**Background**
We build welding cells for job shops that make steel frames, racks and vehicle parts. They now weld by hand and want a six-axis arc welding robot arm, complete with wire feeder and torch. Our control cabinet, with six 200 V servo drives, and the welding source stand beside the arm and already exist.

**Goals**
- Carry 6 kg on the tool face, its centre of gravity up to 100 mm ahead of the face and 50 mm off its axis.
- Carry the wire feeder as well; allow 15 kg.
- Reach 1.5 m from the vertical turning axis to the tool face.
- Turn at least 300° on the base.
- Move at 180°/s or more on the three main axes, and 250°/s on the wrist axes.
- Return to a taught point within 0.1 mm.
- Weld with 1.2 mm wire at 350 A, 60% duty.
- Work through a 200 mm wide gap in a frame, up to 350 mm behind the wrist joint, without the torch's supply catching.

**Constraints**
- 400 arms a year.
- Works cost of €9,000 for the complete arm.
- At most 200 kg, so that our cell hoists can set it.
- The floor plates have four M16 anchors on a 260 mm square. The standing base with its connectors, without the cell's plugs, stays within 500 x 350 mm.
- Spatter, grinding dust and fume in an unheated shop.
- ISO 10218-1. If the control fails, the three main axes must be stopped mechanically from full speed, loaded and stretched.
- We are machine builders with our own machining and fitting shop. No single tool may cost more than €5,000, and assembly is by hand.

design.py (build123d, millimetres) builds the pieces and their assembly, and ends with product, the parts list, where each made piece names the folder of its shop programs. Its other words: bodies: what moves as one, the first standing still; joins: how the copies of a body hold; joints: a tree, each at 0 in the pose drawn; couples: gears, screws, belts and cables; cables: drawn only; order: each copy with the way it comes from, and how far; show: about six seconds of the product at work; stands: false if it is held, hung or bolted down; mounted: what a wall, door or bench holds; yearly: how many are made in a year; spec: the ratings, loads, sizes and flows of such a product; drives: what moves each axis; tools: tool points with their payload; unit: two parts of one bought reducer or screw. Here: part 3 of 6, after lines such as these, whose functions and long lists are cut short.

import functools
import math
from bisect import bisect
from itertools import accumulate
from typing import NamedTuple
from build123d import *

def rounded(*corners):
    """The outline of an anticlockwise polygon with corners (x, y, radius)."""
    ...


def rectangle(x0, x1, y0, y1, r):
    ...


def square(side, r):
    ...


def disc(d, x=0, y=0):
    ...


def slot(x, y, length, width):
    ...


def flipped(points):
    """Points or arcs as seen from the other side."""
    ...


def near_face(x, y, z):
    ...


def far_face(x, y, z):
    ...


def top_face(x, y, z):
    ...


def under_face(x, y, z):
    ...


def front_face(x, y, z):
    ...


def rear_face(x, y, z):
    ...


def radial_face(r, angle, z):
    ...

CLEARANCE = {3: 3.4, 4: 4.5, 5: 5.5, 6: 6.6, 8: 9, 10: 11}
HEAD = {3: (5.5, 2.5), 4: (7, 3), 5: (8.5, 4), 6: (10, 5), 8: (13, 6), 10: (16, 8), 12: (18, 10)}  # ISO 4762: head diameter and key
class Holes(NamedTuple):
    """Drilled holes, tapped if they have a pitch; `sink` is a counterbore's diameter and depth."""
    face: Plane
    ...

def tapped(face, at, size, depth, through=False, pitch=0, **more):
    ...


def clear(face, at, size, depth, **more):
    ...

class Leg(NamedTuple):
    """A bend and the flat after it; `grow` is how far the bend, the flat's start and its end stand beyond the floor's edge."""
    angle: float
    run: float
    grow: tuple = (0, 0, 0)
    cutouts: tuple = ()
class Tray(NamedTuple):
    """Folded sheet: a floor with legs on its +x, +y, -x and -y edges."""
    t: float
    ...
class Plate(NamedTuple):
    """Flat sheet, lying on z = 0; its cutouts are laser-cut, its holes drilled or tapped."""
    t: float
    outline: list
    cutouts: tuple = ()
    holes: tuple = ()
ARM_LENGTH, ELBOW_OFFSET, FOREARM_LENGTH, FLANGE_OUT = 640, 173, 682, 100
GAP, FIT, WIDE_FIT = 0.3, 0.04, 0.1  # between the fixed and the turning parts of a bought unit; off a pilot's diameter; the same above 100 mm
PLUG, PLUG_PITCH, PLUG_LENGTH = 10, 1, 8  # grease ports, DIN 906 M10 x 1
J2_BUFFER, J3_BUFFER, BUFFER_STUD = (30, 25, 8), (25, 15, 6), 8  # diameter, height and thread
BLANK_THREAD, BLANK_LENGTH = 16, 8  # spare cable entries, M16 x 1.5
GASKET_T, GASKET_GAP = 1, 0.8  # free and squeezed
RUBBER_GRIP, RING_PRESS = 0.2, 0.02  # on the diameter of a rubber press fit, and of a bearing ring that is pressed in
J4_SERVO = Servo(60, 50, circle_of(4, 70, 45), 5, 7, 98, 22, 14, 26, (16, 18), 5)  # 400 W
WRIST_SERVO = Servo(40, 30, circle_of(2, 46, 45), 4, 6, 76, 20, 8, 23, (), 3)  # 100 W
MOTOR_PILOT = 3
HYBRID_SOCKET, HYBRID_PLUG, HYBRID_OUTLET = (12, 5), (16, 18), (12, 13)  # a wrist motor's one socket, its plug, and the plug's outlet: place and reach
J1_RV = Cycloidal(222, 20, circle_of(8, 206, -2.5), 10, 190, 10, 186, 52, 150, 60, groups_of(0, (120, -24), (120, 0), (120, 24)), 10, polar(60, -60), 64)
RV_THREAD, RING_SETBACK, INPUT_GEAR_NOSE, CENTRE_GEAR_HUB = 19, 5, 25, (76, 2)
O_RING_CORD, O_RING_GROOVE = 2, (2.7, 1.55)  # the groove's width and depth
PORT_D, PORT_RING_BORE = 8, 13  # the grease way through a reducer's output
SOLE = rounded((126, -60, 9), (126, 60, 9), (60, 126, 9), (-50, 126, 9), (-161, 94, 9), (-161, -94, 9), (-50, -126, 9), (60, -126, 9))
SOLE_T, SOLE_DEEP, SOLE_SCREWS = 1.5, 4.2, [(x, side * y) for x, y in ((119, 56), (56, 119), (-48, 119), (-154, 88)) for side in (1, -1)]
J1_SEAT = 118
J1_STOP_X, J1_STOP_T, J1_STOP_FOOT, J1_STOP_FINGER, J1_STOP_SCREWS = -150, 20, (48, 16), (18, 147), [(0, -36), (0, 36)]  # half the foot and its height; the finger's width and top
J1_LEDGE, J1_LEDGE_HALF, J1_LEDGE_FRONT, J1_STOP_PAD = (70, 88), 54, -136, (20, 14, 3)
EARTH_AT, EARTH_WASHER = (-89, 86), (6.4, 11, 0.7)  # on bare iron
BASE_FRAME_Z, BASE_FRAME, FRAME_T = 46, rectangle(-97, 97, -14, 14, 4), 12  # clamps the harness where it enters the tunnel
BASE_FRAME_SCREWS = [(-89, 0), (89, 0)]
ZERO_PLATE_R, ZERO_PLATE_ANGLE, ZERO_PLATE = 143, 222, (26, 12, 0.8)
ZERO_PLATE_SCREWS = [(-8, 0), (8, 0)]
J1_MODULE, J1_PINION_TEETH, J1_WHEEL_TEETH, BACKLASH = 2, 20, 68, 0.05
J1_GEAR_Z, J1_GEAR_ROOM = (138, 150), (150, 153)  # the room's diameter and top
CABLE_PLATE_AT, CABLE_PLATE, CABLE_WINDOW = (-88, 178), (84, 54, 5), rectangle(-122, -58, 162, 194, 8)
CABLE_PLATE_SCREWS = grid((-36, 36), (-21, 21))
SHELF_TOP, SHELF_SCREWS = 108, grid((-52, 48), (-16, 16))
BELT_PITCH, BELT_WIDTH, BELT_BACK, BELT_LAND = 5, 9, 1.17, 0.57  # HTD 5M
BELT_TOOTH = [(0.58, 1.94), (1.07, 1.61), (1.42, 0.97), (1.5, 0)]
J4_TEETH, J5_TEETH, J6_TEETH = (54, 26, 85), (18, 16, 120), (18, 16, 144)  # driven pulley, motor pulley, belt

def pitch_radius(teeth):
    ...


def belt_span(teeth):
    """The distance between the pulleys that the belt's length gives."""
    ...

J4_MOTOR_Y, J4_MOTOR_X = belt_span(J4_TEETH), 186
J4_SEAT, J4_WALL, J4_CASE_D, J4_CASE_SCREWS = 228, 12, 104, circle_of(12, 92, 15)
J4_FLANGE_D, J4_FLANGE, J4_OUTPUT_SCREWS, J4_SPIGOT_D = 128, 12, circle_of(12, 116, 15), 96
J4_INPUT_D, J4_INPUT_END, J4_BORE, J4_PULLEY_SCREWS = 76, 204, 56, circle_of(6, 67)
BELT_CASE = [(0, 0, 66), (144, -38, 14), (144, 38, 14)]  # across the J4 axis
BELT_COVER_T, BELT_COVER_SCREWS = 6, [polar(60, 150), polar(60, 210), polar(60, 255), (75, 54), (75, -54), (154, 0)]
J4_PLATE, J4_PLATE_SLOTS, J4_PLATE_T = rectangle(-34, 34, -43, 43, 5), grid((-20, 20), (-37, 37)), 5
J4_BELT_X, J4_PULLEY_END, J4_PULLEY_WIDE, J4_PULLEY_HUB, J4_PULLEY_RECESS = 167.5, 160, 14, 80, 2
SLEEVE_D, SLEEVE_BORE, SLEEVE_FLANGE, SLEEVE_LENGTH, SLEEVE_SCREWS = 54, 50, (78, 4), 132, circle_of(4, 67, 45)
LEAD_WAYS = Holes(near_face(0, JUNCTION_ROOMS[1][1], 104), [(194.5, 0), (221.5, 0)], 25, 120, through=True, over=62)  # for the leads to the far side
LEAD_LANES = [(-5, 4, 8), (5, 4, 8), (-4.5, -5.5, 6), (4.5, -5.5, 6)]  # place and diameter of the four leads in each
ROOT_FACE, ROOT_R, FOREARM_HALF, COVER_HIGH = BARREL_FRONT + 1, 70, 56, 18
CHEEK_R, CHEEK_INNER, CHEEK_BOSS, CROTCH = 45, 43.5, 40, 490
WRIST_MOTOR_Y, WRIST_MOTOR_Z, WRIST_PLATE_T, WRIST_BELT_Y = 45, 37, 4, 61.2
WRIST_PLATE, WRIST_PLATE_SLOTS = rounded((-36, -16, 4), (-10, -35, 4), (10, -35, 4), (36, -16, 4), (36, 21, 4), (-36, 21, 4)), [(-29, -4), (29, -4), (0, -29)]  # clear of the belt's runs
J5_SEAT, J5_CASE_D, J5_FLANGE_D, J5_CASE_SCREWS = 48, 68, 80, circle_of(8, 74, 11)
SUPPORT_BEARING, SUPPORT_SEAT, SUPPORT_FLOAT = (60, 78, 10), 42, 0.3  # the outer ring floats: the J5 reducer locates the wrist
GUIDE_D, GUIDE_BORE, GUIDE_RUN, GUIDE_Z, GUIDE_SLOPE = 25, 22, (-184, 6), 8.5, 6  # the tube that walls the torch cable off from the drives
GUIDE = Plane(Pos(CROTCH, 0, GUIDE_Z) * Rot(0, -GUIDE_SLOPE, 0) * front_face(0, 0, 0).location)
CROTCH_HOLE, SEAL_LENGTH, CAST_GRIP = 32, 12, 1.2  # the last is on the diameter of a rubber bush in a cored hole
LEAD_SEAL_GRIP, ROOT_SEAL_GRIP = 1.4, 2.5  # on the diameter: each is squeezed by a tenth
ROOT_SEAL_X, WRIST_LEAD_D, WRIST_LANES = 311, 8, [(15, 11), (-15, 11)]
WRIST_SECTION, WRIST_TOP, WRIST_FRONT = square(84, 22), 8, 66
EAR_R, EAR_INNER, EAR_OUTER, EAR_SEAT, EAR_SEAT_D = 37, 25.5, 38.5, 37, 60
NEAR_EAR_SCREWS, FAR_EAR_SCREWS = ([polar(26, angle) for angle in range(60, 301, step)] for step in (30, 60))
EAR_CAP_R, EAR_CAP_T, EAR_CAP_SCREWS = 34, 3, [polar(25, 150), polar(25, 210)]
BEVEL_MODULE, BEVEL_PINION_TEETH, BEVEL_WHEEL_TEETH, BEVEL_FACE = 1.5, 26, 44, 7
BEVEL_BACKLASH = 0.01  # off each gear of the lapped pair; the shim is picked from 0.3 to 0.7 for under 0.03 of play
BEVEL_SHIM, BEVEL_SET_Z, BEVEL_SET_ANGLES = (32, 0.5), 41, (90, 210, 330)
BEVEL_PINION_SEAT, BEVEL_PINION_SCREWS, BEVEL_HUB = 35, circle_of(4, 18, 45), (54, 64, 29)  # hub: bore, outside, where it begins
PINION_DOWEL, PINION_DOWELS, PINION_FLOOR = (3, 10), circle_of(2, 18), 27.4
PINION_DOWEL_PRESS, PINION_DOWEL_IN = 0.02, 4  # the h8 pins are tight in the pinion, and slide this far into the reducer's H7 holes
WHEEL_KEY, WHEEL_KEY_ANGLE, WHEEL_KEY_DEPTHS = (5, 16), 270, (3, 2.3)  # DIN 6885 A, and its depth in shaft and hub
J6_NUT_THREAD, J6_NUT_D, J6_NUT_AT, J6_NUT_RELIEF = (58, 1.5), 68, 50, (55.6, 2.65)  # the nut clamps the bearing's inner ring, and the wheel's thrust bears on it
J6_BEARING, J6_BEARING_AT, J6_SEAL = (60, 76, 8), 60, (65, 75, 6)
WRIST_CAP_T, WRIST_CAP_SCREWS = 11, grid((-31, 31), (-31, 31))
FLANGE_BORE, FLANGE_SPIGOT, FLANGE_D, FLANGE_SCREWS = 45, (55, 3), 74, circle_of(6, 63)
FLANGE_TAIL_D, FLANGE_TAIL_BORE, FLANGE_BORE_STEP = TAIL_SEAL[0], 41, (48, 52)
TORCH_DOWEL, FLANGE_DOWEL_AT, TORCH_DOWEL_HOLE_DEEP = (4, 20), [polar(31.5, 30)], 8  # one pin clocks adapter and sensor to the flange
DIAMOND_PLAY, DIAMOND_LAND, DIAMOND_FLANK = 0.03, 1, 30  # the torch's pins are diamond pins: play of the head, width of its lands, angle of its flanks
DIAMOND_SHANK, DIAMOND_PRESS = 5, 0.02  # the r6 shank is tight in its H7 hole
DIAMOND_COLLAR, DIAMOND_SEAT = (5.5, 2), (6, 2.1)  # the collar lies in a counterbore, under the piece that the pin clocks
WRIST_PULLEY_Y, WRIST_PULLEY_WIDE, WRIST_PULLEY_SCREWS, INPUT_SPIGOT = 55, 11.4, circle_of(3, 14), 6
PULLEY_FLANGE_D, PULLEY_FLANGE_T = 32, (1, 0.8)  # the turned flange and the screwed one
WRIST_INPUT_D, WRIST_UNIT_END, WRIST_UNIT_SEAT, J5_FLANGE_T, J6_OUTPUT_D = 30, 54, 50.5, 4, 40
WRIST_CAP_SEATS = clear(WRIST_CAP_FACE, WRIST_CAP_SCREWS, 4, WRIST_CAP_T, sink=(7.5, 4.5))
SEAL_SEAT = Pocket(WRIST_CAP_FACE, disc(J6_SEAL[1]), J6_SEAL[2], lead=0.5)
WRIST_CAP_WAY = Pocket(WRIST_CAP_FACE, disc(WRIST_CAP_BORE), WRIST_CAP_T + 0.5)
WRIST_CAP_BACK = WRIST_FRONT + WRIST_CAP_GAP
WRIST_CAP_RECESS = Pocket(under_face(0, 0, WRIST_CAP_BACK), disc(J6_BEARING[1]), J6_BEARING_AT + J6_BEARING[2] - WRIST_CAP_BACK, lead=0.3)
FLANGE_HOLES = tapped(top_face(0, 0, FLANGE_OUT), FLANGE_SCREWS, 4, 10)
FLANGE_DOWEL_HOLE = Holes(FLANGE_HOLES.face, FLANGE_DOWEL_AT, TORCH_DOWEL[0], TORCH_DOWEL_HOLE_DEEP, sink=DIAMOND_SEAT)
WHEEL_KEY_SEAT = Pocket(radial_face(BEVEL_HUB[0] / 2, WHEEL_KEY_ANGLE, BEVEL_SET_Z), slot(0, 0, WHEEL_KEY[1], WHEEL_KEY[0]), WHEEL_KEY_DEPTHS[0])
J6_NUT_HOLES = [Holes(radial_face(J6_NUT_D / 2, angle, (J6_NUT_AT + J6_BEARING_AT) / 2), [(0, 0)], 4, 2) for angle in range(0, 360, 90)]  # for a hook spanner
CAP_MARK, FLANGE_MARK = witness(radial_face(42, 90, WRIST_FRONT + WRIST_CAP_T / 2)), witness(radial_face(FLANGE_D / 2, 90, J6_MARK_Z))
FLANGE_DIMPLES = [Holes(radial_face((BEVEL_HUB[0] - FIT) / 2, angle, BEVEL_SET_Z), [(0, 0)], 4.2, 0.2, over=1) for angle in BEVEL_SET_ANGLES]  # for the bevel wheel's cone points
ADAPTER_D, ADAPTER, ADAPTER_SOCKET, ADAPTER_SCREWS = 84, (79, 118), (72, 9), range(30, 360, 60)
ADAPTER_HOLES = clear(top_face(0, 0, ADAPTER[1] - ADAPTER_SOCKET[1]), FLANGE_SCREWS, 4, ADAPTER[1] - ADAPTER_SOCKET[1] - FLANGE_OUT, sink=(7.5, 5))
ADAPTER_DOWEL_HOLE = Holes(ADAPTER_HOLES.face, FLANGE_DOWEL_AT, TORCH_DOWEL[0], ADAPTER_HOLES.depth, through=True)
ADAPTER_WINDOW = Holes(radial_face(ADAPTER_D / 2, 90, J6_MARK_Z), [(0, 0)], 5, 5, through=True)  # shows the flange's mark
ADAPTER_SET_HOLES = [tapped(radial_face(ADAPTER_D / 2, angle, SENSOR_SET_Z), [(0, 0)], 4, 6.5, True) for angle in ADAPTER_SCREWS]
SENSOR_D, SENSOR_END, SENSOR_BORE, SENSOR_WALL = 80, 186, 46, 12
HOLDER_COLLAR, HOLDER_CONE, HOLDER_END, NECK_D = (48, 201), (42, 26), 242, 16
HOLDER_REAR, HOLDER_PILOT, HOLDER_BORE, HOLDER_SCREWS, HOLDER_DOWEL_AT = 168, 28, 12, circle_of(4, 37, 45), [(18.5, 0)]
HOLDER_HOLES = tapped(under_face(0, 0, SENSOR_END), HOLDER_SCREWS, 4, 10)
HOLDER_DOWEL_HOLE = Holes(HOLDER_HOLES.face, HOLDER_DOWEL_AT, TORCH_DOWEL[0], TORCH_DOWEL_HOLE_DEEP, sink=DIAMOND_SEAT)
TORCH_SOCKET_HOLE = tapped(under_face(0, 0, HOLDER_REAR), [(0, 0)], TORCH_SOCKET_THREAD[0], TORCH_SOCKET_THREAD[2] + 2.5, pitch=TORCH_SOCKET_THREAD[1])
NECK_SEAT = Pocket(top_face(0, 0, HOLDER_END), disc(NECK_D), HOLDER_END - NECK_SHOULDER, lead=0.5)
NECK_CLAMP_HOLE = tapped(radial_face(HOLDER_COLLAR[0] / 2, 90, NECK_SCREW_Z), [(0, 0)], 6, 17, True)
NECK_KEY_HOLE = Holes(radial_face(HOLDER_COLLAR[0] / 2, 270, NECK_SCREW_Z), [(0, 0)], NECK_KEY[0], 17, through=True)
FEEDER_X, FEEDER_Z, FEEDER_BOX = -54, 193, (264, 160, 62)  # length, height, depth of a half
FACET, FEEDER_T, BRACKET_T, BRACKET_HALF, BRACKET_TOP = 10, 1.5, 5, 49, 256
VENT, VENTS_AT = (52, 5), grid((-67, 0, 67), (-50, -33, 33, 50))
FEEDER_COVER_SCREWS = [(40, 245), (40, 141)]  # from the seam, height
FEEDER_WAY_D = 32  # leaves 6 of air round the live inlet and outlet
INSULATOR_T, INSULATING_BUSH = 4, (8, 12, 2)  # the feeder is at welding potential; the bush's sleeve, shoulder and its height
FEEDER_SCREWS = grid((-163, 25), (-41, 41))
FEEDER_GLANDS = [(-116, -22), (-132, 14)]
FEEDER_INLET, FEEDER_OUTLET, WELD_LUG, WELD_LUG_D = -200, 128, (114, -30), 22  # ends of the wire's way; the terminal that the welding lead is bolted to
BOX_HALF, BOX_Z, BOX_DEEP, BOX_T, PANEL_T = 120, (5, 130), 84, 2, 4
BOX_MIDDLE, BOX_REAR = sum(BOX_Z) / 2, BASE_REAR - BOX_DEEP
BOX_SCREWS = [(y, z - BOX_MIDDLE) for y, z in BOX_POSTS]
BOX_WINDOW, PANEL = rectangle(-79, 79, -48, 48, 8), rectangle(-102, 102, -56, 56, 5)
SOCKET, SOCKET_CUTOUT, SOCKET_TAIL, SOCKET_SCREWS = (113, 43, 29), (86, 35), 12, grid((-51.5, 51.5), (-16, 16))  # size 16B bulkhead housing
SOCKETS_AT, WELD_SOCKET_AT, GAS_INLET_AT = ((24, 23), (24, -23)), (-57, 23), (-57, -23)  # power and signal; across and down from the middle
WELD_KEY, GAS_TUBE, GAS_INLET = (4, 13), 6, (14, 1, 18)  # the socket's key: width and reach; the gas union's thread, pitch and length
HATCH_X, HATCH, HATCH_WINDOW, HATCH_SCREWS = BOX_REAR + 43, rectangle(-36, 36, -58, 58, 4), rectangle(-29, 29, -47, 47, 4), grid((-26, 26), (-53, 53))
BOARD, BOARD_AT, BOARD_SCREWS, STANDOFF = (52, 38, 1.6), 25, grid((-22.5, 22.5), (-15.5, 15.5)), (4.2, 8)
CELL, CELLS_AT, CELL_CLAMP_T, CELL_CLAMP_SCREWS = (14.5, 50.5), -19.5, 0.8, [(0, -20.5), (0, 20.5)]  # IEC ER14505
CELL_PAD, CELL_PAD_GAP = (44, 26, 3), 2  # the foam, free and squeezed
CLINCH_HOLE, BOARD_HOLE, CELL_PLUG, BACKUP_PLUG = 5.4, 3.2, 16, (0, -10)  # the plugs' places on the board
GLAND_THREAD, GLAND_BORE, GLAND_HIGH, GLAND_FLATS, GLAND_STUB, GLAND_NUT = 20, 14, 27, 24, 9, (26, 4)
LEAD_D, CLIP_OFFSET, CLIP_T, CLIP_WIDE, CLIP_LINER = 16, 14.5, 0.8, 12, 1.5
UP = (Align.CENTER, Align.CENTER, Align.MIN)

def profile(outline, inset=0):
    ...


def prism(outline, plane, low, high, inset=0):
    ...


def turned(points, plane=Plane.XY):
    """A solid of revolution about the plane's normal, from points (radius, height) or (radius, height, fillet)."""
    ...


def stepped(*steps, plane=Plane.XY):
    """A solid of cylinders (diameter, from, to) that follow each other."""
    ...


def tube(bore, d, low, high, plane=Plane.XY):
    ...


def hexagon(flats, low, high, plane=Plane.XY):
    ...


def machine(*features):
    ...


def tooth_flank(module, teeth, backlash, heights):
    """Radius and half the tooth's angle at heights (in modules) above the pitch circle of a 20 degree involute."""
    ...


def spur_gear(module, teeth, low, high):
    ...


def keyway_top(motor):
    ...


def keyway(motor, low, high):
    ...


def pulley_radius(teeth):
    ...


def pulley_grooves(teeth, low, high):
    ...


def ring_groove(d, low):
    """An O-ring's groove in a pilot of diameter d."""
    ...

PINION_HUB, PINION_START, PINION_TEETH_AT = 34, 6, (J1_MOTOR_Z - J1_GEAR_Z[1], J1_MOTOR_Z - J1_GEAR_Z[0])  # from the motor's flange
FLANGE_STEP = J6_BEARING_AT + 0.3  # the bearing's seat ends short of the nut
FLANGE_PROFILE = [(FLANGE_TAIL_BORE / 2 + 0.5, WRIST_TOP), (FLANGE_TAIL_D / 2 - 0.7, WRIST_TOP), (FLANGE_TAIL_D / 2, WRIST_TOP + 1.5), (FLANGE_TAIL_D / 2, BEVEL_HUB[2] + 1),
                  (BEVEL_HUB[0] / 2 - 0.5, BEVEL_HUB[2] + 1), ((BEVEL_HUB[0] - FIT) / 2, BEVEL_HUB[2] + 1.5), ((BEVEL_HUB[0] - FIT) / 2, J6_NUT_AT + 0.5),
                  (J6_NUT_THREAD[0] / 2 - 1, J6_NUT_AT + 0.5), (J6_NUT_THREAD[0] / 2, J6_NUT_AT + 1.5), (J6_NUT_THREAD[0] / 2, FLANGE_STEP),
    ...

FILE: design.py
def make_tool_flange():
    with BuildPart() as flange:
        add(turned(FLANGE_PROFILE))
        add(tube(J6_NUT_RELIEF[0], J6_NUT_THREAD[0] + 1, FLANGE_STEP - J6_NUT_RELIEF[1], FLANGE_STEP), mode=Mode.SUBTRACT)
        machine(FLANGE_HOLES, FLANGE_DOWEL_HOLE, WHEEL_KEY_SEAT, *FLANGE_DIMPLES, FLANGE_MARK)
    return flange.part


J6_NUT_PROFILE = [(J6_NUT_THREAD[0] / 2, J6_NUT_AT), (J6_NUT_D / 2 - 1, J6_NUT_AT), (J6_NUT_D / 2, J6_NUT_AT + 1), (J6_NUT_D / 2, J6_BEARING_AT - 1),
                  (J6_NUT_D / 2 - 1, J6_BEARING_AT), (J6_NUT_THREAD[0] / 2, J6_BEARING_AT)]


def make_j6_lock_nut():
    with BuildPart() as nut:
        add(turned(J6_NUT_PROFILE))
        machine(*J6_NUT_HOLES)
    return nut.part


def make_wrist_cap():
    with BuildPart() as cap:
        add(prism(WRIST_SECTION, Plane.XY, WRIST_CAP_BACK, WRIST_FRONT + WRIST_CAP_T))
        machine(WRIST_CAP_WAY, SEAL_SEAT, WRIST_CAP_SEATS, WRIST_CAP_RECESS, CAP_MARK)
    return cap.part


ADAPTER_PROFILE = [(FLANGE_D / 2 + 0.5, ADAPTER[0]), (ADAPTER_D / 2 - 1, ADAPTER[0]), (ADAPTER_D / 2, ADAPTER[0] + 1), (ADAPTER_D / 2, ADAPTER[1] - 1), (ADAPTER_D / 2 - 1, ADAPTER[1]),
                   (ADAPTER_SOCKET[0] / 2 + 0.5, ADAPTER[1]), (ADAPTER_SOCKET[0] / 2, ADAPTER[1] - 0.5), (ADAPTER_SOCKET[0] / 2, ADAPTER[1] - ADAPTER_SOCKET[1]),
                   (FLANGE_BORE / 2, ADAPTER[1] - ADAPTER_SOCKET[1]), (FLANGE_BORE / 2, FLANGE_OUT + FLANGE_SPIGOT[1] + 0.5), (FLANGE_SPIGOT[0] / 2, FLANGE_OUT + FLANGE_SPIGOT[1] + 0.5),
                   (FLANGE_SPIGOT[0] / 2, FLANGE_OUT + 0.4), (FLANGE_SPIGOT[0] / 2 + 0.4, FLANGE_OUT), (FLANGE_D / 2 + 0.5, FLANGE_OUT)]


def make_torch_adapter():
    with BuildPart() as adapter:
        add(turned(ADAPTER_PROFILE))
        machine(ADAPTER_HOLES, ADAPTER_DOWEL_HOLE, *ADAPTER_SET_HOLES, ADAPTER_WINDOW)
    return adapter.part


HOLDER_PROFILE = [(HOLDER_BORE / 2, HOLDER_REAR), (HOLDER_PILOT / 2 - 1, HOLDER_REAR), ((HOLDER_PILOT - FIT) / 2, HOLDER_REAR + 1), ((HOLDER_PILOT - FIT) / 2, SENSOR_END),
                  (HOLDER_COLLAR[0] / 2, SENSOR_END), (HOLDER_COLLAR[0] / 2, HOLDER_COLLAR[1] - 1), (HOLDER_COLLAR[0] / 2 - 1, HOLDER_COLLAR[1]), (HOLDER_CONE[0] / 2, HOLDER_COLLAR[1]),
                  (HOLDER_CONE[1] / 2, HOLDER_END - 1), (HOLDER_CONE[1] / 2 - 1, HOLDER_END), (HOLDER_BORE / 2, HOLDER_END)]


def make_torch_holder():
    with BuildPart() as holder:
        add(turned(HOLDER_PROFILE))
        machine(NECK_SEAT, TORCH_SOCKET_HOLE, HOLDER_HOLES, HOLDER_DOWEL_HOLE, NECK_CLAMP_HOLE, NECK_KEY_HOLE)
    return holder.part


# ---------------------------------------------------------------- flat and folded sheet
def drilled(points, d):
    return [disc(d, x, y) for x, y in points]


def moved(outline, dx, dy):
    return [(x + dx, y + dy, *rest) for x, y, *rest in outline]


def plate_tapped(t, at, size, pitch=0):
    return tapped(top_face(0, 0, t), at, size, t, True, pitch)


def plate(sizes):
    with BuildPart() as part:
        add(prism(sizes.outline, Plane.XY, 0, sizes.t))
        for cutout in sizes.cutouts:
            add(prism(cutout, Plane.XY, 0, sizes.t), mode=Mode.SUBTRACT)
        machine(*sizes.holes)
    return part.part


def belt_cover_half(side):
    """The cover is split at the sleeve, so that each half slides out sideways."""
    case, sleeve = ([(x, y) for x, y in screws if x * side > 0] for screws in (BELT_COVER_SCREWS, SLEEVE_SCREWS))
    other = rectangle(*sorted((side * 0.15, -side * 200)), -100, 100, 1)
    return Plate(BELT_COVER_T, BELT_CASE, [disc(SLEEVE_D), other], [clear(top_face(0, 0, BELT_COVER_T), case, 4, BELT_COVER_T), plate_tapped(BELT_COVER_T, sleeve, 4)])


def j1_stop_plate():
    (half, foot), (finger, top) = J1_STOP_FOOT, (J1_STOP_FINGER[0] / 2, J1_STOP_FINGER[1] - J1_LEDGE[1])
    outline = rounded((-half, 0, 1), (half, 0, 1), (half, foot, 1), (finger, foot, 4), (finger, top, 1), (-finger, top, 1), (-finger, foot, 4), (-half, foot, 1))
    return Plate(J1_STOP_T, outline, [], [clear(far_face(0, foot, J1_STOP_T / 2), [(y, x) for x, y in J1_STOP_SCREWS], 10, foot)])


def motor_plate(outline, t, motor, slots):
    """The plate slides in its slots to tension the belt."""
    return Plate(t, outline, [disc(motor.pilot + 0.1), *(slot(x, y, 8.5, CLEARANCE[4]) for x, y in slots)], [plate_tapped(t, motor.holes, motor.screw)])


J4_MOTOR_PLATE = motor_plate(J4_PLATE, J4_PLATE_T, J4_SERVO, J4_PLATE_SLOTS)
WRIST_MOTOR_PLATE = motor_plate(WRIST_PLATE, WRIST_PLATE_T, WRIST_SERVO, WRIST_PLATE_SLOTS)
BELT_COVER, PULLEY_COVER, J1_STOP = belt_cover_half(1), belt_cover_half(-1), j1_stop_plate()

FEEDER_INSULATOR = Plate(INSULATOR_T, rectangle(-13, 13, -BRACKET_HALF, BRACKET_HALF, 3), drilled([(0, y) for _, y in FEEDER_SCREWS[:2]], INSULATING_BUSH[0] + 0.3))
LEAD_ELBOW_AT, SPARE_PLUG_AT = (-20, -2), (14, -6)
TURRET_PLATE = Plate(CABLE_PLATE[2], rectangle(-CABLE_PLATE[0] / 2, CABLE_PLATE[0] / 2, -CABLE_PLATE[1] / 2, CABLE_PLATE[1] / 2, 3), drilled(CABLE_PLATE_SCREWS, CLEARANCE[4]),
                     [plate_tapped(CABLE_PLATE[2], [LEAD_ELBOW_AT], 25, 1.5), plate_tapped(CABLE_PLATE[2], [SPARE_PLUG_AT], BLANK_THREAD, 1.5)])
ZERO_MARK = Plate(ZERO_PLATE[2], rectangle(-ZERO_PLATE[0] / 2, ZERO_PLATE[0] / 2, -ZERO_PLATE[1] / 2, ZERO_PLATE[1] / 2, 2), drilled(ZERO_PLATE_SCREWS, CLEARANCE[3]))
ZERO_TICK = (8, 0.3)  # length, width and depth of the engraved tick
EAR_CAP = Plate(EAR_CAP_T, [(0, 0, EAR_CAP_R), (WRIST_TOP - 2.3, -31.6, 2), (WRIST_TOP - 2.3, 31.6, 2)], [], [plate_tapped(EAR_CAP_T, EAR_CAP_SCREWS, 3)])
BOX_FRONT = Plate(BOX_T, rectangle(-BOX_HALF, BOX_HALF, BOX_Z[0] - BOX_MIDDLE, BOX_Z[1] - BOX_MIDDLE, 4),
                  [moved(rectangle(-76, 76, -10, 10, 4), 0, BASE_FRAME_Z - BOX_MIDDLE), slot(EARTH_AT[0] + 16, EARTH_AT[1] - BOX_MIDDLE, 47, 15),
                   *drilled(BOX_SCREWS + moved(BASE_FRAME_SCREWS, 0, BASE_FRAME_Z - BOX_MIDDLE), CLEARANCE[6])])
SOCKET_SPOTS = [spot for at in SOCKETS_AT for spot in moved(SOCKET_SCREWS, *at)]
WELD_SOCKET_HOLE, WELD_KEY_NOTCH = disc(GLAND_THREAD + 0.4, *WELD_SOCKET_AT), moved(rectangle(0, WELD_KEY[1] + 0.3, -WELD_KEY[0] / 2 - 0.2, WELD_KEY[0] / 2 + 0.2, 0.5), *WELD_SOCKET_AT)
CONNECTOR_PANEL = Plate(PANEL_T, PANEL, [*drilled(BOX_SCREWS, CLEARANCE[6]), WELD_SOCKET_HOLE, WELD_KEY_NOTCH,
                                         *(moved(rectangle(-SOCKET_CUTOUT[0] / 2, SOCKET_CUTOUT[0] / 2, -SOCKET_CUTOUT[1] / 2, SOCKET_CUTOUT[1] / 2, 2), *at) for at in SOCKETS_AT)],
                        [plate_tapped(PANEL_T, SOCKET_SPOTS, 4), plate_tapped(PANEL_T, [GAS_INLET_AT], *GAS_INLET[:2])])
HATCH_STANDOFFS = moved(BOARD_SCREWS, 0, BOARD_AT) + moved(CELL_CLAMP_SCREWS, 0, CELLS_AT)
BATTERY_HATCH = Plate(BOX_T, HATCH, drilled(HATCH_SCREWS, CLEARANCE[4]) + drilled(HATCH_STANDOFFS, STANDOFF[0]))
HATCH_GASKET = Plate(GASKET_T, HATCH, [HATCH_WINDOW, *drilled(HATCH_SCREWS, CLEARANCE[4])])
SOLE_PLATE = Plate(SOLE_T, SOLE, drilled(SOLE_SCREWS, CLEARANCE[4]))
BEVEL_SPIGOT = (8, 4)
PINION_SHIM = Plate(BEVEL_SHIM[1], disc(BEVEL_SHIM[0]), [disc(BEVEL_SPIGOT[0] + 0.2), *drilled(BEVEL_PINION_SCREWS + PINION_DOWELS, CLEARANCE[3])])
PULLEY_FLANGE = Plate(PULLEY_FLANGE_T[1], disc(PULLEY_FLANGE_D), drilled(WRIST_PULLEY_SCREWS, CLEARANCE[3]))
BATTERY_BOARD = Plate(BOARD[2], rectangle(-BOARD[0] / 2, BOARD[0] / 2, -BOARD[1] / 2, BOARD[1] / 2, 2), drilled(BOARD_SCREWS, BOARD_HOLE))


def make_j4_motor_plate():
    return plate(J4_MOTOR_PLATE)


def make_wrist_motor_plate():
    return plate(WRIST_MOTOR_PLATE)


def make_j4_belt_cover():
    return plate(BELT_COVER)


def make_j4_pulley_cover():
    return plate(PULLEY_COVER)


def make_j1_stop():
    return plate(J1_STOP)


def make_feeder_insulator():
    return plate(FEEDER_INSULATOR)


def make_turret_plate():
    return plate(TURRET_PLATE)


def make_zero_plate():
    with BuildPart() as mark:
        add(plate(ZERO_MARK))
        with Locations((0, 0, ZERO_MARK.t)):
            Box(ZERO_TICK[1], ZERO_TICK[0], 2 * ZERO_TICK[1], mode=Mode.SUBTRACT)
    return mark.part


def make_ear_cap():
    return plate(EAR_CAP)


def make_box_front():
    return plate(BOX_FRONT)


def make_connector_panel():
    return plate(CONNECTOR_PANEL)


def make_battery_hatch():
    return plate(BATTERY_HATCH)


def make_hatch_gasket():
    return plate(HATCH_GASKET)


def make_sole_plate():
    return plate(SOLE_PLATE)


def make_pinion_shim():
    return plate(PINION_SHIM)


def make_pulley_flange():
    return plate(PULLEY_FLANGE)


def make_battery_board():
    return plate(BATTERY_BOARD)


def legs_of(tray):
    """Each leg with its side, half the floor's edge, the frame where its bend starts and the frame of its flat (y away from the floor)."""
    for side, legs in enumerate(tray.sides):
        half, out = (tray.length / 2, tray.width / 2) if side % 2 else (tray.width / 2, tray.length / 2)
        frame = Rot(0, 0, 90 * side - 90) * Pos(0, out)
        for leg in legs:
            axis = tray.radius + tray.t if leg.angle > 0 else -tray.radius
            flat = frame * Pos(0, 0, axis) * Rot(leg.angle, 0, 0) * Pos(0, 0, -axis)
            yield leg, side, half, frame, flat
            frame = flat * Pos(0, leg.run)


def folded(tray):
    with BuildPart() as part:
        Box(tray.length, tray.width, tray.t, align=UP)
        for leg, _, half, frame, flat in legs_of(tray):
            bend, start, end = (half + grow for grow in leg.grow)
            edge = Face(Wire.make_polygon([(-bend, 0, 0), (bend, 0, 0), (bend, 0, tray.t), (-bend, 0, tray.t)]))
            axis = Axis((0, 0, tray.radius + tray.t), (1, 0, 0)) if leg.angle > 0 else Axis((0, 0, -tray.radius), (-1, 0, 0))
            add(frame * Solid.revolve(edge, abs(leg.angle), axis))
            add(flat * Solid.extrude(Face(Wire.make_polygon([(-start, 0), (start, 0), (end, leg.run), (-end, leg.run)])), (0, 0, tray.t)))
            for cutout in leg.cutouts:
                add(flat * prism(cutout, Plane.XY, -1, tray.t + 1), mode=Mode.SUBTRACT)
        for cutout in tray.cutouts:
            add(prism(cutout, Plane.XY, -1, tray.t + 1), mode=Mode.SUBTRACT)
        machine(*tray.threads)
    return part.part


def feeder_cover_tray():
    """Half of the box: a vented side with a 45 degree facet all round, and walls that meet the other half's."""
    length, high, deep = FEEDER_BOX
    lost = 2 * FEEDER_T * math.tan(math.radians(22.5))  # from a sharp outer corner to the end of its bend
    facet, wall, wide = Leg(45, FACET * math.sqrt(2) - 2 * lost, (-0.5, -0.5, FACET - 2)), deep - FACET - lost - 0.2, (FACET - 2, FACET - 0.6, FACET - 0.6)
    ends = [Leg(45, wall, wide, [disc(FEEDER_WAY_D, way * (FEEDER_Z - ELBOW_OFFSET), wall + 0.2), *(disc(CLEARANCE[4], way * (FEEDER_Z - z), wall + 0.2 - y) for y, z in FEEDER_COVER_SCREWS)])
            for way in (-1, 1)]
    return Tray(FEEDER_T, FEEDER_T, length - 2 * (FACET + lost), high - 2 * (FACET + lost), ([facet, ends[0]], [facet], [facet, ends[1]], [facet, Leg(45, wall, wide)]),
                [slot(x, y, *VENT) for x, y in VENTS_AT])


def feeder_bracket_tray():
    rise, way_r = SHELF_TOP + 2 * BRACKET_T, FEEDER_WAY_D / 2
    length = FEEDER_BOX[0] - 2 * FEEDER_T - 4 * BRACKET_T
    upright = Leg(90, BRACKET_TOP - rise, cutouts=[rectangle(-way_r, way_r, ELBOW_OFFSET - way_r - rise, BRACKET_TOP, way_r - 1)])
    screws = [(way * y, z - SHELF_TOP) for y, z in FEEDER_COVER_SCREWS for way in (1, -1)]
    threads = [tapped(front_face(length / 2 + 2 * BRACKET_T, 0, 0), screws, 4, BRACKET_T, True), tapped(rear_face(-length / 2 - 2 * BRACKET_T, 0, 0), flipped(screws), 4, BRACKET_T, True),
               plate_tapped(BRACKET_T, moved(FEEDER_SCREWS, -FEEDER_X, 0), 5)]
    holes = drilled(moved(SHELF_SCREWS, -FEEDER_X, 0), CLEARANCE[8]) + drilled(moved(FEEDER_GLANDS, -FEEDER_X, 0), GLAND_THREAD + 0.4)
    return Tray(BRACKET_T, BRACKET_T, length, 2 * BRACKET_HALF, ([upright], [], [upright], []), holes, threads)


def connector_box_tray():
    run, wide, middle = BOX_DEEP - 3 * BOX_T, (-0.5, BOX_T - 0.2, BOX_T - 0.2), HATCH_X - BOX_REAR - 2 * BOX_T
    window = [(-y, middle + x, r) for x, y, r in HATCH_WINDOW]
    hatch = Leg(90, run, wide, [window, *(disc(CLINCH_HOLE, y, middle + x) for x, y in HATCH_SCREWS)])
    return Tray(BOX_T, BOX_T, 2 * BOX_HALF - 4 * BOX_T, BOX_Z[1] - BOX_Z[0] - 4 * BOX_T, ([hatch], *[[Leg(90, run, wide)]] * 3), [BOX_WINDOW, *drilled(BOX_SCREWS, CLEARANCE[6])])


def cell_clamp_tray():
    """A hat whose foam pad presses both cells on the hatch; two tabs keep them in."""
    t, drop = CELL_CLAMP_T, CELL[0] + CELL_PAD_GAP + BOX_T - STANDOFF[1]
    crown = 2 * CELL[0] - 1
    legs = [Leg(90, drop - 3 * t, (-14,) * 3), Leg(-90, 8, (-14,) * 3, [disc(CLEARANCE[3], 0, CELL_CLAMP_SCREWS[1][1] - crown / 2 - 3 * t)])]
    tabs = [Leg(90, 7, (-7,) * 3)]
    return Tray(t, t, CELL[1] + 1.5, crown, (tabs, legs, tabs, legs))


def make_feeder_cover():
    return folded(feeder_cover_tray())


def make_feeder_bracket():
    return folded(feeder_bracket_tray())


def make_connector_box():
    return folded(connector_box_tray())


def make_cell_clamp():
    return folded(cell_clamp_tray())


# ---------------------------------------------------------------- bought: servo motors
def shaft_thread(motor):
    return tapped(top_face(0, 0, motor.shaft_length), [(0, 0)], motor.end_screw, 17)


def plug_heights(motor):
    """Where the plugs for power and brake, and for the encoder, stand; the smallest motor has one socket for all, on its encoder."""
    return -0.8 * motor.body, -motor.body - 0.35 * motor.cap


def plug(side, z, d, length):
    """A right-angle plug on the +x side whose lead leaves toward +y."""
    return [stepped((d, side - 1, side + length), plane=front_face(0, 0, z)), stepped((0.6 * d, 0, 0.75 * d), plane=far_face(side + length - d / 2, 0, z))]


def hybrid_face(motor):
    return near_face(0, -0.4 * motor.frame, -motor.body - HYBRID_PLUG[0] / 2 - 1)


def make_wrist_motor_plug():
    """It stands on the encoder's cap, over the socket; its outlet swivels and looks along +x."""
    d, length = HYBRID_PLUG
    with BuildPart() as part:
        add([turned([(0, 0), (d / 2, 0), (d / 2, length, 2), (0, length)]), stepped((WRIST_LEAD_D + 3, 0, HYBRID_OUTLET[1]), plane=front_face(0, 0, HYBRID_OUTLET[0]))])
        add(stepped((HYBRID_SOCKET[0], 0, HYBRID_SOCKET[1])), mode=Mode.SUBTRACT)
    return part.part


def stator(motor):
    half, head = motor.frame / 2, HEAD[motor.screw][0] / 2
    notch = motor.holes[0][0] - head - 0.5
    barrel = rounded(*[(x * c - y * s, x * s + y * c, r) for c, s in ((1, 0), (0, 1), (-1, 0), (0, -1)) for x, y, r in ((half, notch, 2), (notch, notch, head), (notch, half, 2))])
    with BuildPart() as part:
        add(prism(square(motor.frame, 0.06 * motor.frame), Plane.XY, -motor.flange, 0))
        add(stepped((motor.pilot - FIT, 0, MOTOR_PILOT)))
        add([prism(barrel, Plane.XY, -low * motor.body, -high * motor.body, inset) for low, high, inset in ((0.2, 0.05, 0), (0.62, 0.2, 0.5), (1, 0.62, 0))])
        if motor.plug:
            add(plug(half, plug_heights(motor)[0], *motor.plug))
        add(stepped((0.62 * motor.frame, -motor.body, -0.72 * motor.body), (motor.shaft + 2 * GAP, -0.72 * motor.body, -0.64 * motor.body),
                    (0.5 * motor.frame + 2 * GAP, -0.64 * motor.body, -0.18 * motor.body), (motor.shaft + 2 * GAP, -0.18 * motor.body, MOTOR_PILOT)), mode=Mode.SUBTRACT)
        machine(clear(top_face(0, 0, 0), motor.holes, motor.screw, motor.flange))
    return part.part


def rotor(motor):
    """Shaft with its key, its magnets, the brake's friction disc and the encoder's code disc."""
    shaft, body = motor.shaft - 0.01, motor.body
    with BuildPart() as part:
        add(stepped((0.4 * motor.frame, -body - 7, -body - 5), (shaft, -body - 5, -0.78 * body), (0.55 * motor.frame, -0.78 * body, -0.74 * body), (shaft, -0.74 * body, -0.62 * body),
                    (0.5 * motor.frame, -0.62 * body, -0.2 * body), (shaft, -0.2 * body, motor.shaft_length)))
        add(prism(rectangle(motor.shaft / 4, keyway_top(motor) - 0.2, 0.02 - motor.key / 2, motor.key / 2 - 0.02, 0.3), Plane.XY, 10, motor.shaft_length - 3))
        if motor.end_screw:
            machine(shaft_thread(motor))
    return part.part


def brake(motor):
    with BuildPart() as part:
        add(tube(motor.shaft + 2, 0.62 * motor.frame, -motor.body, -0.78 * motor.body - GAP))
    return part.part


def encoder(motor):
    side, end = 0.8 * motor.frame, -motor.body - motor.cap
    with BuildPart() as part:
        add(prism(square(side, 0.26 * side), Plane.XY, end + 0.2 * motor.cap, -motor.body))
        add(turned([(0, end), (0.36 * side, end, 2), (0.36 * side, -motor.body), (0, -motor.body)]))
        if motor.plug:
            add(plug(side / 2, plug_heights(motor)[1], 0.65 * motor.plug[0], 0.8 * motor.plug[1]))
        else:
            add(stepped((HYBRID_SOCKET[0], -1, HYBRID_SOCKET[1]), plane=hybrid_face(motor)))
        add(stepped((0.5 * motor.frame, end + 3, -motor.body)), mode=Mode.SUBTRACT)
    return part.part


# ---------------------------------------------------------------- bought: reducers and gears
def output_threads(rv):
    return tapped(top_face(0, 0, rv.output), rv.output_holes, rv.output_screw, RV_THREAD)


def face_rings(rv):
    """Centre and bore of the O-rings round an output's bore and its grease way; the screws stay on the dry side."""
    return ((0, 0), 5 * round(rv.bore / 5) + 5), (rv.port, PORT_RING_BORE)


def cycloidal_case(rv):
    bore, race = rv.output_d / 2 + GAP, (rv.nose - rv.pilot) / 2
    with BuildPart() as case:
        add(turned([(bore, -rv.pilot), (rv.pilot_d / 2 - 1, -rv.pilot), ((rv.pilot_d - WIDE_FIT) / 2, 1 - rv.pilot), ((rv.pilot_d - WIDE_FIT) / 2, 0), (rv.flange_d / 2, 0), (rv.flange_d / 2, rv.flange),
                    (rv.nose_d / 2, rv.flange), (rv.nose_d / 2, rv.nose), (bore, rv.nose), (bore, race + 8), (bore + 4, race + 4), (bore + 4, race - 4), (bore, race - 8)]))
        add(ring_groove(rv.pilot_d, -RING_SETBACK - O_RING_GROOVE[0] / 2), mode=Mode.SUBTRACT)
        machine(clear(top_face(0, 0, rv.flange), rv.holes, rv.screw, rv.flange))
    return case.part


def cycloidal_output(rv, recess=0):
    r, race, (wide, deep) = (rv.output_d - WIDE_FIT) / 2, (rv.nose - rv.pilot) / 2, O_RING_GROOVE
    with BuildPart() as output:
        add(turned([(rv.bore / 2, 2 - rv.pilot), (r, 2 - rv.pilot), (r, race - 7.8), (r + 4, race - 3.8), (r + 4, race + 3.8), (r, race + 7.8), (r, rv.output - 0.5), (r - 0.5, rv.output), (rv.bore / 2, rv.output)]))
        for at, bore in face_rings(rv):
            add(tube(bore + O_RING_CORD - wide, bore + O_RING_CORD + wide, -deep, 0, top_face(*at, rv.output)), mode=Mode.SUBTRACT)
        if recess:
            add(stepped((recess + 2 * GAP, -rv.pilot, -4 - GAP), (recess + 8 + 2 * GAP, -4 - GAP, CENTRE_GEAR_HUB[1] + GAP)), mode=Mode.SUBTRACT)
        machine(output_threads(rv), Holes(top_face(0, 0, rv.output), [rv.port], PORT_D, rv.output + rv.pilot, through=True))
    return output.part


def input_gear(motor, rv):
    tip = motor.shaft_length + INPUT_GEAR_NOSE
    with BuildPart() as gear:
        add(stepped((rv.bore - 1, PINION_START, motor.shaft_length + 4), (rv.bore - 14, motor.shaft_length + 4, tip)))
        add([stepped((motor.shaft, 0, motor.shaft_length), (CLEARANCE[6], motor.shaft_length, tip)), keyway(motor, 0, motor.shaft_length)], mode=Mode.SUBTRACT)
    return gear.part


GEAR_BEARING_Z = J1_GEAR_Z[1] - SUPPORT_BEARING[2]  # the centre gear's upper bearing lies within its teeth, and floats on the cable tube


def make_j1_centre_gear():
    with BuildPart() as gear:
        add(spur_gear(J1_MODULE, J1_WHEEL_TEETH, *J1_GEAR_Z))
        add(stepped((CENTRE_GEAR_HUB[0] + 8, J1_SEAT - CENTRE_GEAR_HUB[1], J1_SEAT + 4), (CENTRE_GEAR_HUB[0], J1_SEAT + 4, J1_SEAT + 12), (SUPPORT_BEARING[1] + 12, J1_SEAT + 12, J1_GEAR_Z[0])))
        add(stepped((J1_RV.bore, 0, GEAR_BEARING_Z - 1), (SUPPORT_BEARING[1] - 5, GEAR_BEARING_Z - 1, GEAR_BEARING_Z), (SUPPORT_BEARING[1] - RING_PRESS, GEAR_BEARING_Z, J1_GEAR_Z[1])), mode=Mode.SUBTRACT)
    return gear.part


J4_CASE_THREADS = tapped(under_face(0, 0, J4_SEAT), J4_CASE_SCREWS, 5, 10)
J4_INPUT_THREADS = tapped(under_face(0, 0, J4_INPUT_END), J4_PULLEY_SCREWS, 4, 10)
J4_RACE = (92, 244, 264, 270)  # diameter and start of the output's bearing, end of the case, end of the wave generator
WRIST_INPUT_THREADS = tapped(top_face(0, 0, WRIST_PULLEY_Y), WRIST_PULLEY_SCREWS, 3, 6)
J5_UNIT_HOLES, J6_UNIT_HOLES = (clear(top_face(0, 0, WRIST_UNIT_END), screws, 3, WRIST_UNIT_END - EAR_SEAT, sink=(6, WRIST_UNIT_END - WRIST_UNIT_SEAT)) for screws in (NEAR_EAR_SCREWS, FAR_EAR_SCREWS))
J6_OUTPUT_THREADS = tapped(under_face(0, 0, BEVEL_PINION_SEAT), BEVEL_PINION_SCREWS, 3, 5.5)
WRIST_INPUT_START, J6_OUTPUT_END, BEVEL_SCREW_SEAT = 43, 47, 31
BEVEL_WHEEL_THREADS = [tapped(radial_face(BEVEL_HUB[1] / 2, angle, BEVEL_SET_Z), [(0, 0)], 4, 5.5, True) for angle in BEVEL_SET_ANGLES]


def make_j4_reducer_case():
    with BuildPart() as case:
        add(tube(J4_INPUT_D + 2 * GAP, J4_CASE_D - WIDE_FIT, J4_SEAT, J4_RACE[2]))
        add(stepped((J4_RACE[0] + 2 * GAP, J4_RACE[1] - GAP, J4_RACE[2])), mode=Mode.SUBTRACT)
        machine(J4_CASE_THREADS)
    return case.part


def make_j4_reducer_output():
    with BuildPart() as output:
        add(stepped((J4_RACE[0], J4_RACE[1], ROOT_FACE - J4_FLANGE), (J4_FLANGE_D, ROOT_FACE - J4_FLANGE, ROOT_FACE), (J4_SPIGOT_D - FIT, ROOT_FACE, ROOT_FACE + 3)))
        add(stepped((J4_INPUT_D + 2 * GAP, J4_RACE[1], J4_RACE[3] + GAP), (J4_BORE, J4_RACE[3] + GAP, ROOT_FACE + 3)), mode=Mode.SUBTRACT)
        machine(clear(top_face(0, 0, ROOT_FACE), J4_OUTPUT_SCREWS, 5, J4_FLANGE))
    return output.part


def make_j4_wave_generator():
    with BuildPart() as generator:
        add(tube(J4_BORE, J4_INPUT_D - FIT, J4_INPUT_END, J4_RACE[3]))
        machine(J4_INPUT_THREADS)
    return generator.part


def make_j5_reducer_case():
    with BuildPart() as case:
        add(stepped((J5_CASE_D - FIT, CHEEK_BOSS, J5_SEAT), (J5_FLANGE_D, J5_SEAT, J5_SEAT + J5_FLANGE_T)))
        add(stepped((EAR_SEAT_D + 2 * GAP, CHEEK_BOSS, WRIST_UNIT_END)), mode=Mode.SUBTRACT)
        machine(clear(top_face(0, 0, J5_SEAT + J5_FLANGE_T), J5_CASE_SCREWS, 3, J5_FLANGE_T))
    return case.part


def make_j5_reducer_output():
    with BuildPart() as output:
        add(stepped((EAR_SEAT_D - FIT, EAR_SEAT, WRIST_UNIT_END)))
        add(stepped((WRIST_INPUT_D + 2 * GAP, WRIST_INPUT_START - GAP, WRIST_UNIT_END)), mode=Mode.SUBTRACT)
        machine(J5_UNIT_HOLES)
    return output.part


def make_wrist_wave_generator():
    with BuildPart() as generator:
        add(stepped((WRIST_INPUT_D, WRIST_INPUT_START, WRIST_PULLEY_Y), (INPUT_SPIGOT - FIT, WRIST_PULLEY_Y, WRIST_PULLEY_Y + 4)))
        machine(WRIST_INPUT_THREADS)
    return generator.part


def make_j6_reducer_case():
    shoulder = SUPPORT_SEAT + SUPPORT_BEARING[2]
    with BuildPart() as case:
        add(stepped((EAR_SEAT_D - FIT, EAR_SEAT, SUPPORT_SEAT), (SUPPORT_BEARING[0], SUPPORT_SEAT, shoulder), (SUPPORT_BEARING[0] + 4, shoulder, WRIST_UNIT_END)))
        add(stepped((J6_OUTPUT_D + 2 * GAP, EAR_SEAT, J6_OUTPUT_END + GAP), (WRIST_INPUT_D + 2 * GAP, J6_OUTPUT_END + GAP, WRIST_UNIT_END)), mode=Mode.SUBTRACT)
        machine(J6_UNIT_HOLES)
    return case.part


def make_j6_reducer_output():
    with BuildPart() as output:
        add(stepped((BEVEL_SPIGOT[0] - FIT, BEVEL_PINION_SEAT - BEVEL_SPIGOT[1], BEVEL_PINION_SEAT), (J6_OUTPUT_D, BEVEL_PINION_SEAT, J6_OUTPUT_END)))
        add(stepped((WRIST_INPUT_D + 2 * GAP, WRIST_INPUT_START - GAP, J6_OUTPUT_END)), mode=Mode.SUBTRACT)
        machine(J6_OUTPUT_THREADS, Holes(J6_OUTPUT_THREADS.face, PINION_DOWELS, PINION_DOWEL[0], PINION_DOWEL_IN + 0.5))
    return output.part


def bevel_gear(teeth, mate, bore, back, phase):
    """A straight bevel gear whose pitch cone has its apex at the origin; `back` carries its section on from the heel to the bore."""
    cone, distance = math.atan2(teeth, mate), BEVEL_MODULE * math.hypot(teeth, mate) / 2
    toe, virtual = 1 - BEVEL_FACE / distance, teeth / math.cos(cone)

    def spot(share, height, across=0):
        return Vector(distance * math.sin(cone) + height * math.cos(cone), across, distance * math.cos(cone) - height * math.sin(cone)) * share

    rim = [(p.X, p.Z) for p in (spot(toe, -1.6 * BEVEL_MODULE), spot(toe, BEVEL_MODULE), spot(1, BEVEL_MODULE), spot(1, -1.6 * BEVEL_MODULE))]
    flank = tooth_flank(BEVEL_MODULE, virtual, BEVEL_BACKLASH, (-1.25, -0.7, -0.35, 0, 0.35, 0.7, 1.1))
    side = [(r * math.cos(math.pi / virtual - a) - BEVEL_MODULE * virtual / 2, r * math.sin(math.pi / virtual - a)) for r, a in flank]
    gap = Solid.make_loft([Wire.make_polygon([spot(share, h, u) for h, u in side + flipped(side)]) for share in (toe - 0.03, 1.03)], ruled=True)
    with BuildPart() as gear:
        add(turned([(bore / 2, rim[0][1]), *rim, *back]))
        add([Rot(0, 0, (k + phase) * 360 / teeth) * gap for k in range(teeth)], mode=Mode.SUBTRACT)
    return gear.part


def make_bevel_pinion():
    back = BEVEL_PINION_SEAT - BEVEL_SHIM[1]
    with BuildPart() as pinion:
        add(bevel_gear(BEVEL_PINION_TEETH, BEVEL_WHEEL_TEETH, BEVEL_SPIGOT[0], [(BEVEL_SHIM[0] / 2, back), (BEVEL_SPIGOT[0] / 2, back)], 0))
        split(bisect_by=Plane.XY.offset(PINION_FLOOR + 0.5))
        front = under_face(0, 0, BEVEL_SCREW_SEAT - 5)
        machine(clear(front, BEVEL_PINION_SCREWS, 3, 10, sink=(6, 5)), Holes(front, PINION_DOWELS, PINION_DOWEL[0] - PINION_DOWEL_PRESS, 10, through=True))
    return pinion.part


def make_bevel_wheel():
    bore, outside, start = BEVEL_HUB
    with BuildPart() as wheel:
        add(bevel_gear(BEVEL_WHEEL_TEETH, BEVEL_PINION_TEETH, FLANGE_TAIL_D + 1, [(outside / 2 - 0.3, 24), (outside / 2, 25), (outside / 2, J6_NUT_AT), (bore / 2, J6_NUT_AT),
                                                                                (bore / 2, start), (FLANGE_TAIL_D / 2 + 0.5, start)], 0.5))
        add(Rot(0, 0, WHEEL_KEY_ANGLE) * Solid.make_box(bore / 2 + WHEEL_KEY_DEPTHS[1], WHEEL_KEY[0] + 0.02, J6_NUT_AT - start, Plane((0, -WHEEL_KEY[0] / 2 - 0.01, start))), mode=Mode.SUBTRACT)
        machine(*BEVEL_WHEEL_THREADS)
    return wheel.part


def make_wheel_key():
    with BuildPart() as key:
        add(prism(WHEEL_KEY_SEAT.outline, Plane.XY, 0, WHEEL_KEY[0]))
    return key.part


# ---------------------------------------------------------------- bought: belts, bearings and seals
def belt_run(teeth):
    """Both pitch radii, the span, the slant of the straight runs and their length."""
    big, small, span = pitch_radius(teeth[0]), pitch_radius(teeth[1]), belt_span(teeth)
    slant = math.asin((big - small) / span)
    return big, small, span, slant, span * math.cos(slant)


def belt_phases(teeth):
    """How far each pulley is turned so that a groove takes a tooth of the belt."""
    big, small, _, slant, run = belt_run(teeth)
    return [math.degrees(math.pi / 2 - slant + turn) for turn in (BELT_PITCH / 2 / big, -((BELT_PITCH / 2 - run) % BELT_PITCH) / small)]


def timing_belt(teeth):
    big, small, span, slant, run = belt_run(teeth)
    wrap = small * (math.pi - 2 * slant)

    def spot(s, out):
        if run <= s < run + wrap or s >= 2 * run + wrap:
            x, r, angle = (span, small, math.pi / 2 - slant - (s - run) / small) if s < run + wrap else (0, big, slant - math.pi / 2 - (s - 2 * run - wrap) / big)
            return x + (r + out) * math.cos(angle), (r + out) * math.sin(angle)
        along, side = (s, 1) if s < run else (2 * run + wrap - s, -1)
        return (big + out) * math.sin(slant) + along * math.cos(slant), side * ((big + out) * math.cos(slant) - along * math.sin(slant))

    tooth = [(-u, deep) for u, deep in BELT_TOOTH[::-1]] + BELT_TOOTH
    inside = Wire.make_polygon([spot((k + 0.5) * BELT_PITCH + u, -BELT_LAND - deep) for k in range(teeth[2]) for u, deep in tooth])
    with BuildPart() as belt:
        extrude(Face(profile([(0, 0, big + BELT_BACK), (span, 0, small + BELT_BACK)]), [inside]), BELT_WIDTH / 2, both=True)
    return belt.part


J4_MOTOR_PULLEY = (J4_TEETH[1], J4_SERVO, 30, J4_MOTOR_X - J4_BELT_X, 4)  # teeth, motor, hub, the belt's distance from the motor, set screw

WRIST_MOTOR_PULLEY = (J5_TEETH[1], WRIST_SERVO, 18, WRIST_BELT_Y - WRIST_MOTOR_Y, 3)


def pulley_thread(teeth, motor, hub, middle, screw):
    return tapped(radial_face(hub / 2, 90, middle - 9.4), [(0, 0)], screw, (hub - motor.shaft) / 2 + 0.5, True)


def motor_pulley(teeth, motor, hub, middle, screw):
    d, half = 2 * pulley_radius(teeth), BELT_WIDTH / 2 + 0.7
    with BuildPart() as pulley:
        add(stepped((hub, middle - 12.6, middle - half - 1), (d + 4, middle - half - 1, middle - half), (d, middle - half, middle + half), (d + 4, middle + half, middle + half + 1)))
        add([stepped((motor.shaft, 0, middle + 10)), keyway(motor, 0, middle + 10), *pulley_grooves(teeth, middle - half, middle + half)], mode=Mode.SUBTRACT)
        machine(pulley_thread(teeth, motor, hub, middle, screw))
    return pulley.part


def bearing_ring(sizes, outer):
    """The inner ring carries the track of the rolling elements."""
    bore, d, wide = sizes
    pitch, seat, way = (bore + d) / 4, (d if outer else bore) / 2, 1 if outer else -1
    with BuildPart() as ring:
        add(turned([(pitch + 0.4 * way, 0), (seat, 0, 0.3), (seat, wide, 0.3), (pitch + 0.4 * way, wide)]))
        with Locations((0, 0, wide / 2)):
            Torus(pitch, (d - bore) / 8 + 0.05 * outer, mode=Mode.SUBTRACT if outer else Mode.ADD)
    return ring.part


def lip_seal(bore, d, wide):
    """Its lip is drawn into the shaft that it presses on, and its rim into its seat."""
    d += RUBBER_GRIP
    with BuildPart() as seal:
        add(turned([(bore / 2 + 0.8, wide), (d / 2, wide), (d / 2, 0), (d / 2 - 1.3, 0), (d / 2 - 1.3, wide - 1.5), (bore / 2 + 2, wide - 1.5), (bore / 2 + 2, 1), (bore / 2 + 0.6, 1), (bore / 2 - 0.2, 2.2)]))
    return seal.part


def o_ring(bore, cord=O_RING_CORD):
    with BuildPart() as ring:
        Torus((bore + cord) / 2, cord / 2)
    return ring.part


# ---------------------------------------------------------------- bought: screws and fittings
@functools.cache
def make_screw(standard, size, length):
    head, key = HEAD[size]
    shank = [(0, -length), (0.39 * size, -length), (size / 2, 0.11 * size - length), (size / 2, 0)]
    top, crown = {"ISO4762": (size, [(head / 2, 0), (head / 2, 0.9 * size), (0.45 * head, size), (0, size)]),
                  "ISO7380": (0.55 * size, [(0.95 * size, 0), (0.95 * size, 0.1 * size), (0.75 * size, 0.36 * size), (0.4 * size, 0.55 * size), (0, 0.55 * size)]),
                  "ISO4026": (0, [(0, 0)])}[standard]
    with BuildPart() as screw:
        add(turned(shank + crown))
        add(hexagon({"ISO4762": key, "ISO7380": 0.63 * size, "ISO4026": size / 2}[standard], top - 0.45 * size, top), mode=Mode.SUBTRACT)
    return screw.part


def make_dowel(d, length):
    with BuildPart() as dowel:
        add(turned([(0, 0), (0.4 * d, 0), (d / 2, 0.1 * d), (d / 2, length - 0.1 * d), (0.4 * d, length), (0, length)]))
    return dowel.part


def make_torch_dowel():
    """A round shank that is pressed in, a collar, and a head that is relieved to two lands: it bears along y and gives along x."""
    (d, length), neck = TORCH_DOWEL, DIAMOND_SHANK + DIAMOND_COLLAR[1]
    slope = math.tan(math.radians(DIAMOND_FLANK))
    wide = DIAMOND_LAND / 2 + slope * math.sqrt((d - DIAMOND_PLAY) ** 2 - DIAMOND_LAND**2) / 2
    with BuildPart() as pin:
        add(make_dowel(d + DIAMOND_PRESS, length))
        with BuildSketch(Plane.XY.offset(neck)):
            Circle((d - DIAMOND_PLAY) / 2)
            Polygon((wide, 0), (0, wide / slope), (-wide, 0), (0, -wide / slope), mode=Mode.INTERSECT)
        head = extrude(amount=length - neck, mode=Mode.PRIVATE)
        add(head + stepped((DIAMOND_COLLAR[0], 0, neck)), mode=Mode.INTERSECT)
        add(stepped((DIAMOND_COLLAR[0], DIAMOND_SHANK, neck)))
    return pin.part


def make_grease_plug():
    with BuildPart() as part:
        add(stepped((PLUG, -PLUG_LENGTH, 0)))
        add(hexagon(PLUG / 2, -PLUG_LENGTH / 2, 0), mode=Mode.SUBTRACT)
    return part.part


def make_buffer():
    with BuildPart() as pad:
        Box(*J1_STOP_PAD, align=UP)
    return pad.part


def stud_buffer(d, high, thread):
    with BuildPart() as buffer:
        add(turned([(0, -BUFFER_STUD), (thread / 2, -BUFFER_STUD), (thread / 2, 0), (d / 2, 0), (d / 2, high, 3), (0, high)]))
    return buffer.part


def make_blanking_plug():
    with BuildPart() as part:
        add([stepped((BLANK_THREAD, -BLANK_LENGTH, 0)), hexagon(19, 0, 4)])
    return part.part


def make_earth_washer():
    with BuildPart() as washer:
        add(tube(*EARTH_WASHER[:2], 0, EARTH_WASHER[2]))
    return washer.part


def make_insulating_bush():
    sleeve, shoulder, high = INSULATING_BUSH
    with BuildPart() as bush:
        add(stepped((sleeve, -FEEDER_FOOT - INSULATOR_T + 1, 0), (shoulder, 0, high)))
        add(stepped((5.3, -10, high)), mode=Mode.SUBTRACT)
    return bush.part


def make_lug_boot():
    """Stretched over the feeder's welding terminal and the end of the lead."""
    inner, outer = WELD_LUG_D / 2 - 0.6, WELD_LUG_D / 2 + 2.5
    with BuildPart() as boot:
        add(turned([(inner, -11.5), (outer, -11.5), (outer, 3), (LEAD_D / 2 + 2, 16), (LEAD_D / 2 + 0.5, 16), (LEAD_D / 2 + 0.5, 10), (inner, 1)]))
    return boot.part


def clamp_frame(outline, ways, screws, size):
    """A split frame whose slit grommets seal and grip each lead."""
    with BuildPart() as frame:
        add(prism(outline, Plane.XY, 0, FRAME_T))
        machine(clear(top_face(0, 0, FRAME_T), screws, size, FRAME_T), *(Holes(top_face(0, 0, FRAME_T), [(x, 0)], d, FRAME_T, through=True) for x, d in ways.values()))
    return frame.part


CONE_SCREW, CONE_POINT = (4, 6), 1.08  # ISO 4027: thread and length, and the height of the point


def make_cone_screw():
    """Its origin is where the thread ends and the point begins."""
    size, length = CONE_SCREW
    with BuildPart() as screw:
        add(turned([(0, -CONE_POINT), (0.2, -CONE_POINT), (size / 2, 0), (size / 2, length - CONE_POINT), (0, length - CONE_POINT)]))
        add(hexagon(size / 2, length - CONE_POINT - 1.5, length), mode=Mode.SUBTRACT)
    return screw.part


def make_lead_seal():
    with BuildPart() as seal:
        add(stepped((LEAD_WAYS.d + LEAD_SEAL_GRIP, 0, SEAL_LENGTH)))
        machine(*(Holes(top_face(0, 0, SEAL_LENGTH), [(x, y)], d, SEAL_LENGTH, through=True) for x, y, d in LEAD_LANES))
    return seal.part


def make_root_seal():
    with BuildPart() as seal:
        add(stepped((J4_BORE + ROOT_SEAL_GRIP, ROOT_SEAL_X, ROOT_SEAL_X + SEAL_LENGTH), plane=front_face(0, 0, 0)))
        add(prism(disc(GUIDE_D - 2 * RUBBER_GRIP), GUIDE, GUIDE_RUN[0] - 5, 0), mode=Mode.SUBTRACT)
        machine(Holes(front_face(ROOT_SEAL_X + SEAL_LENGTH, 0, 0), WRIST_LANES, WRIST_LEAD_D, SEAL_LENGTH, through=True))
    return seal.part
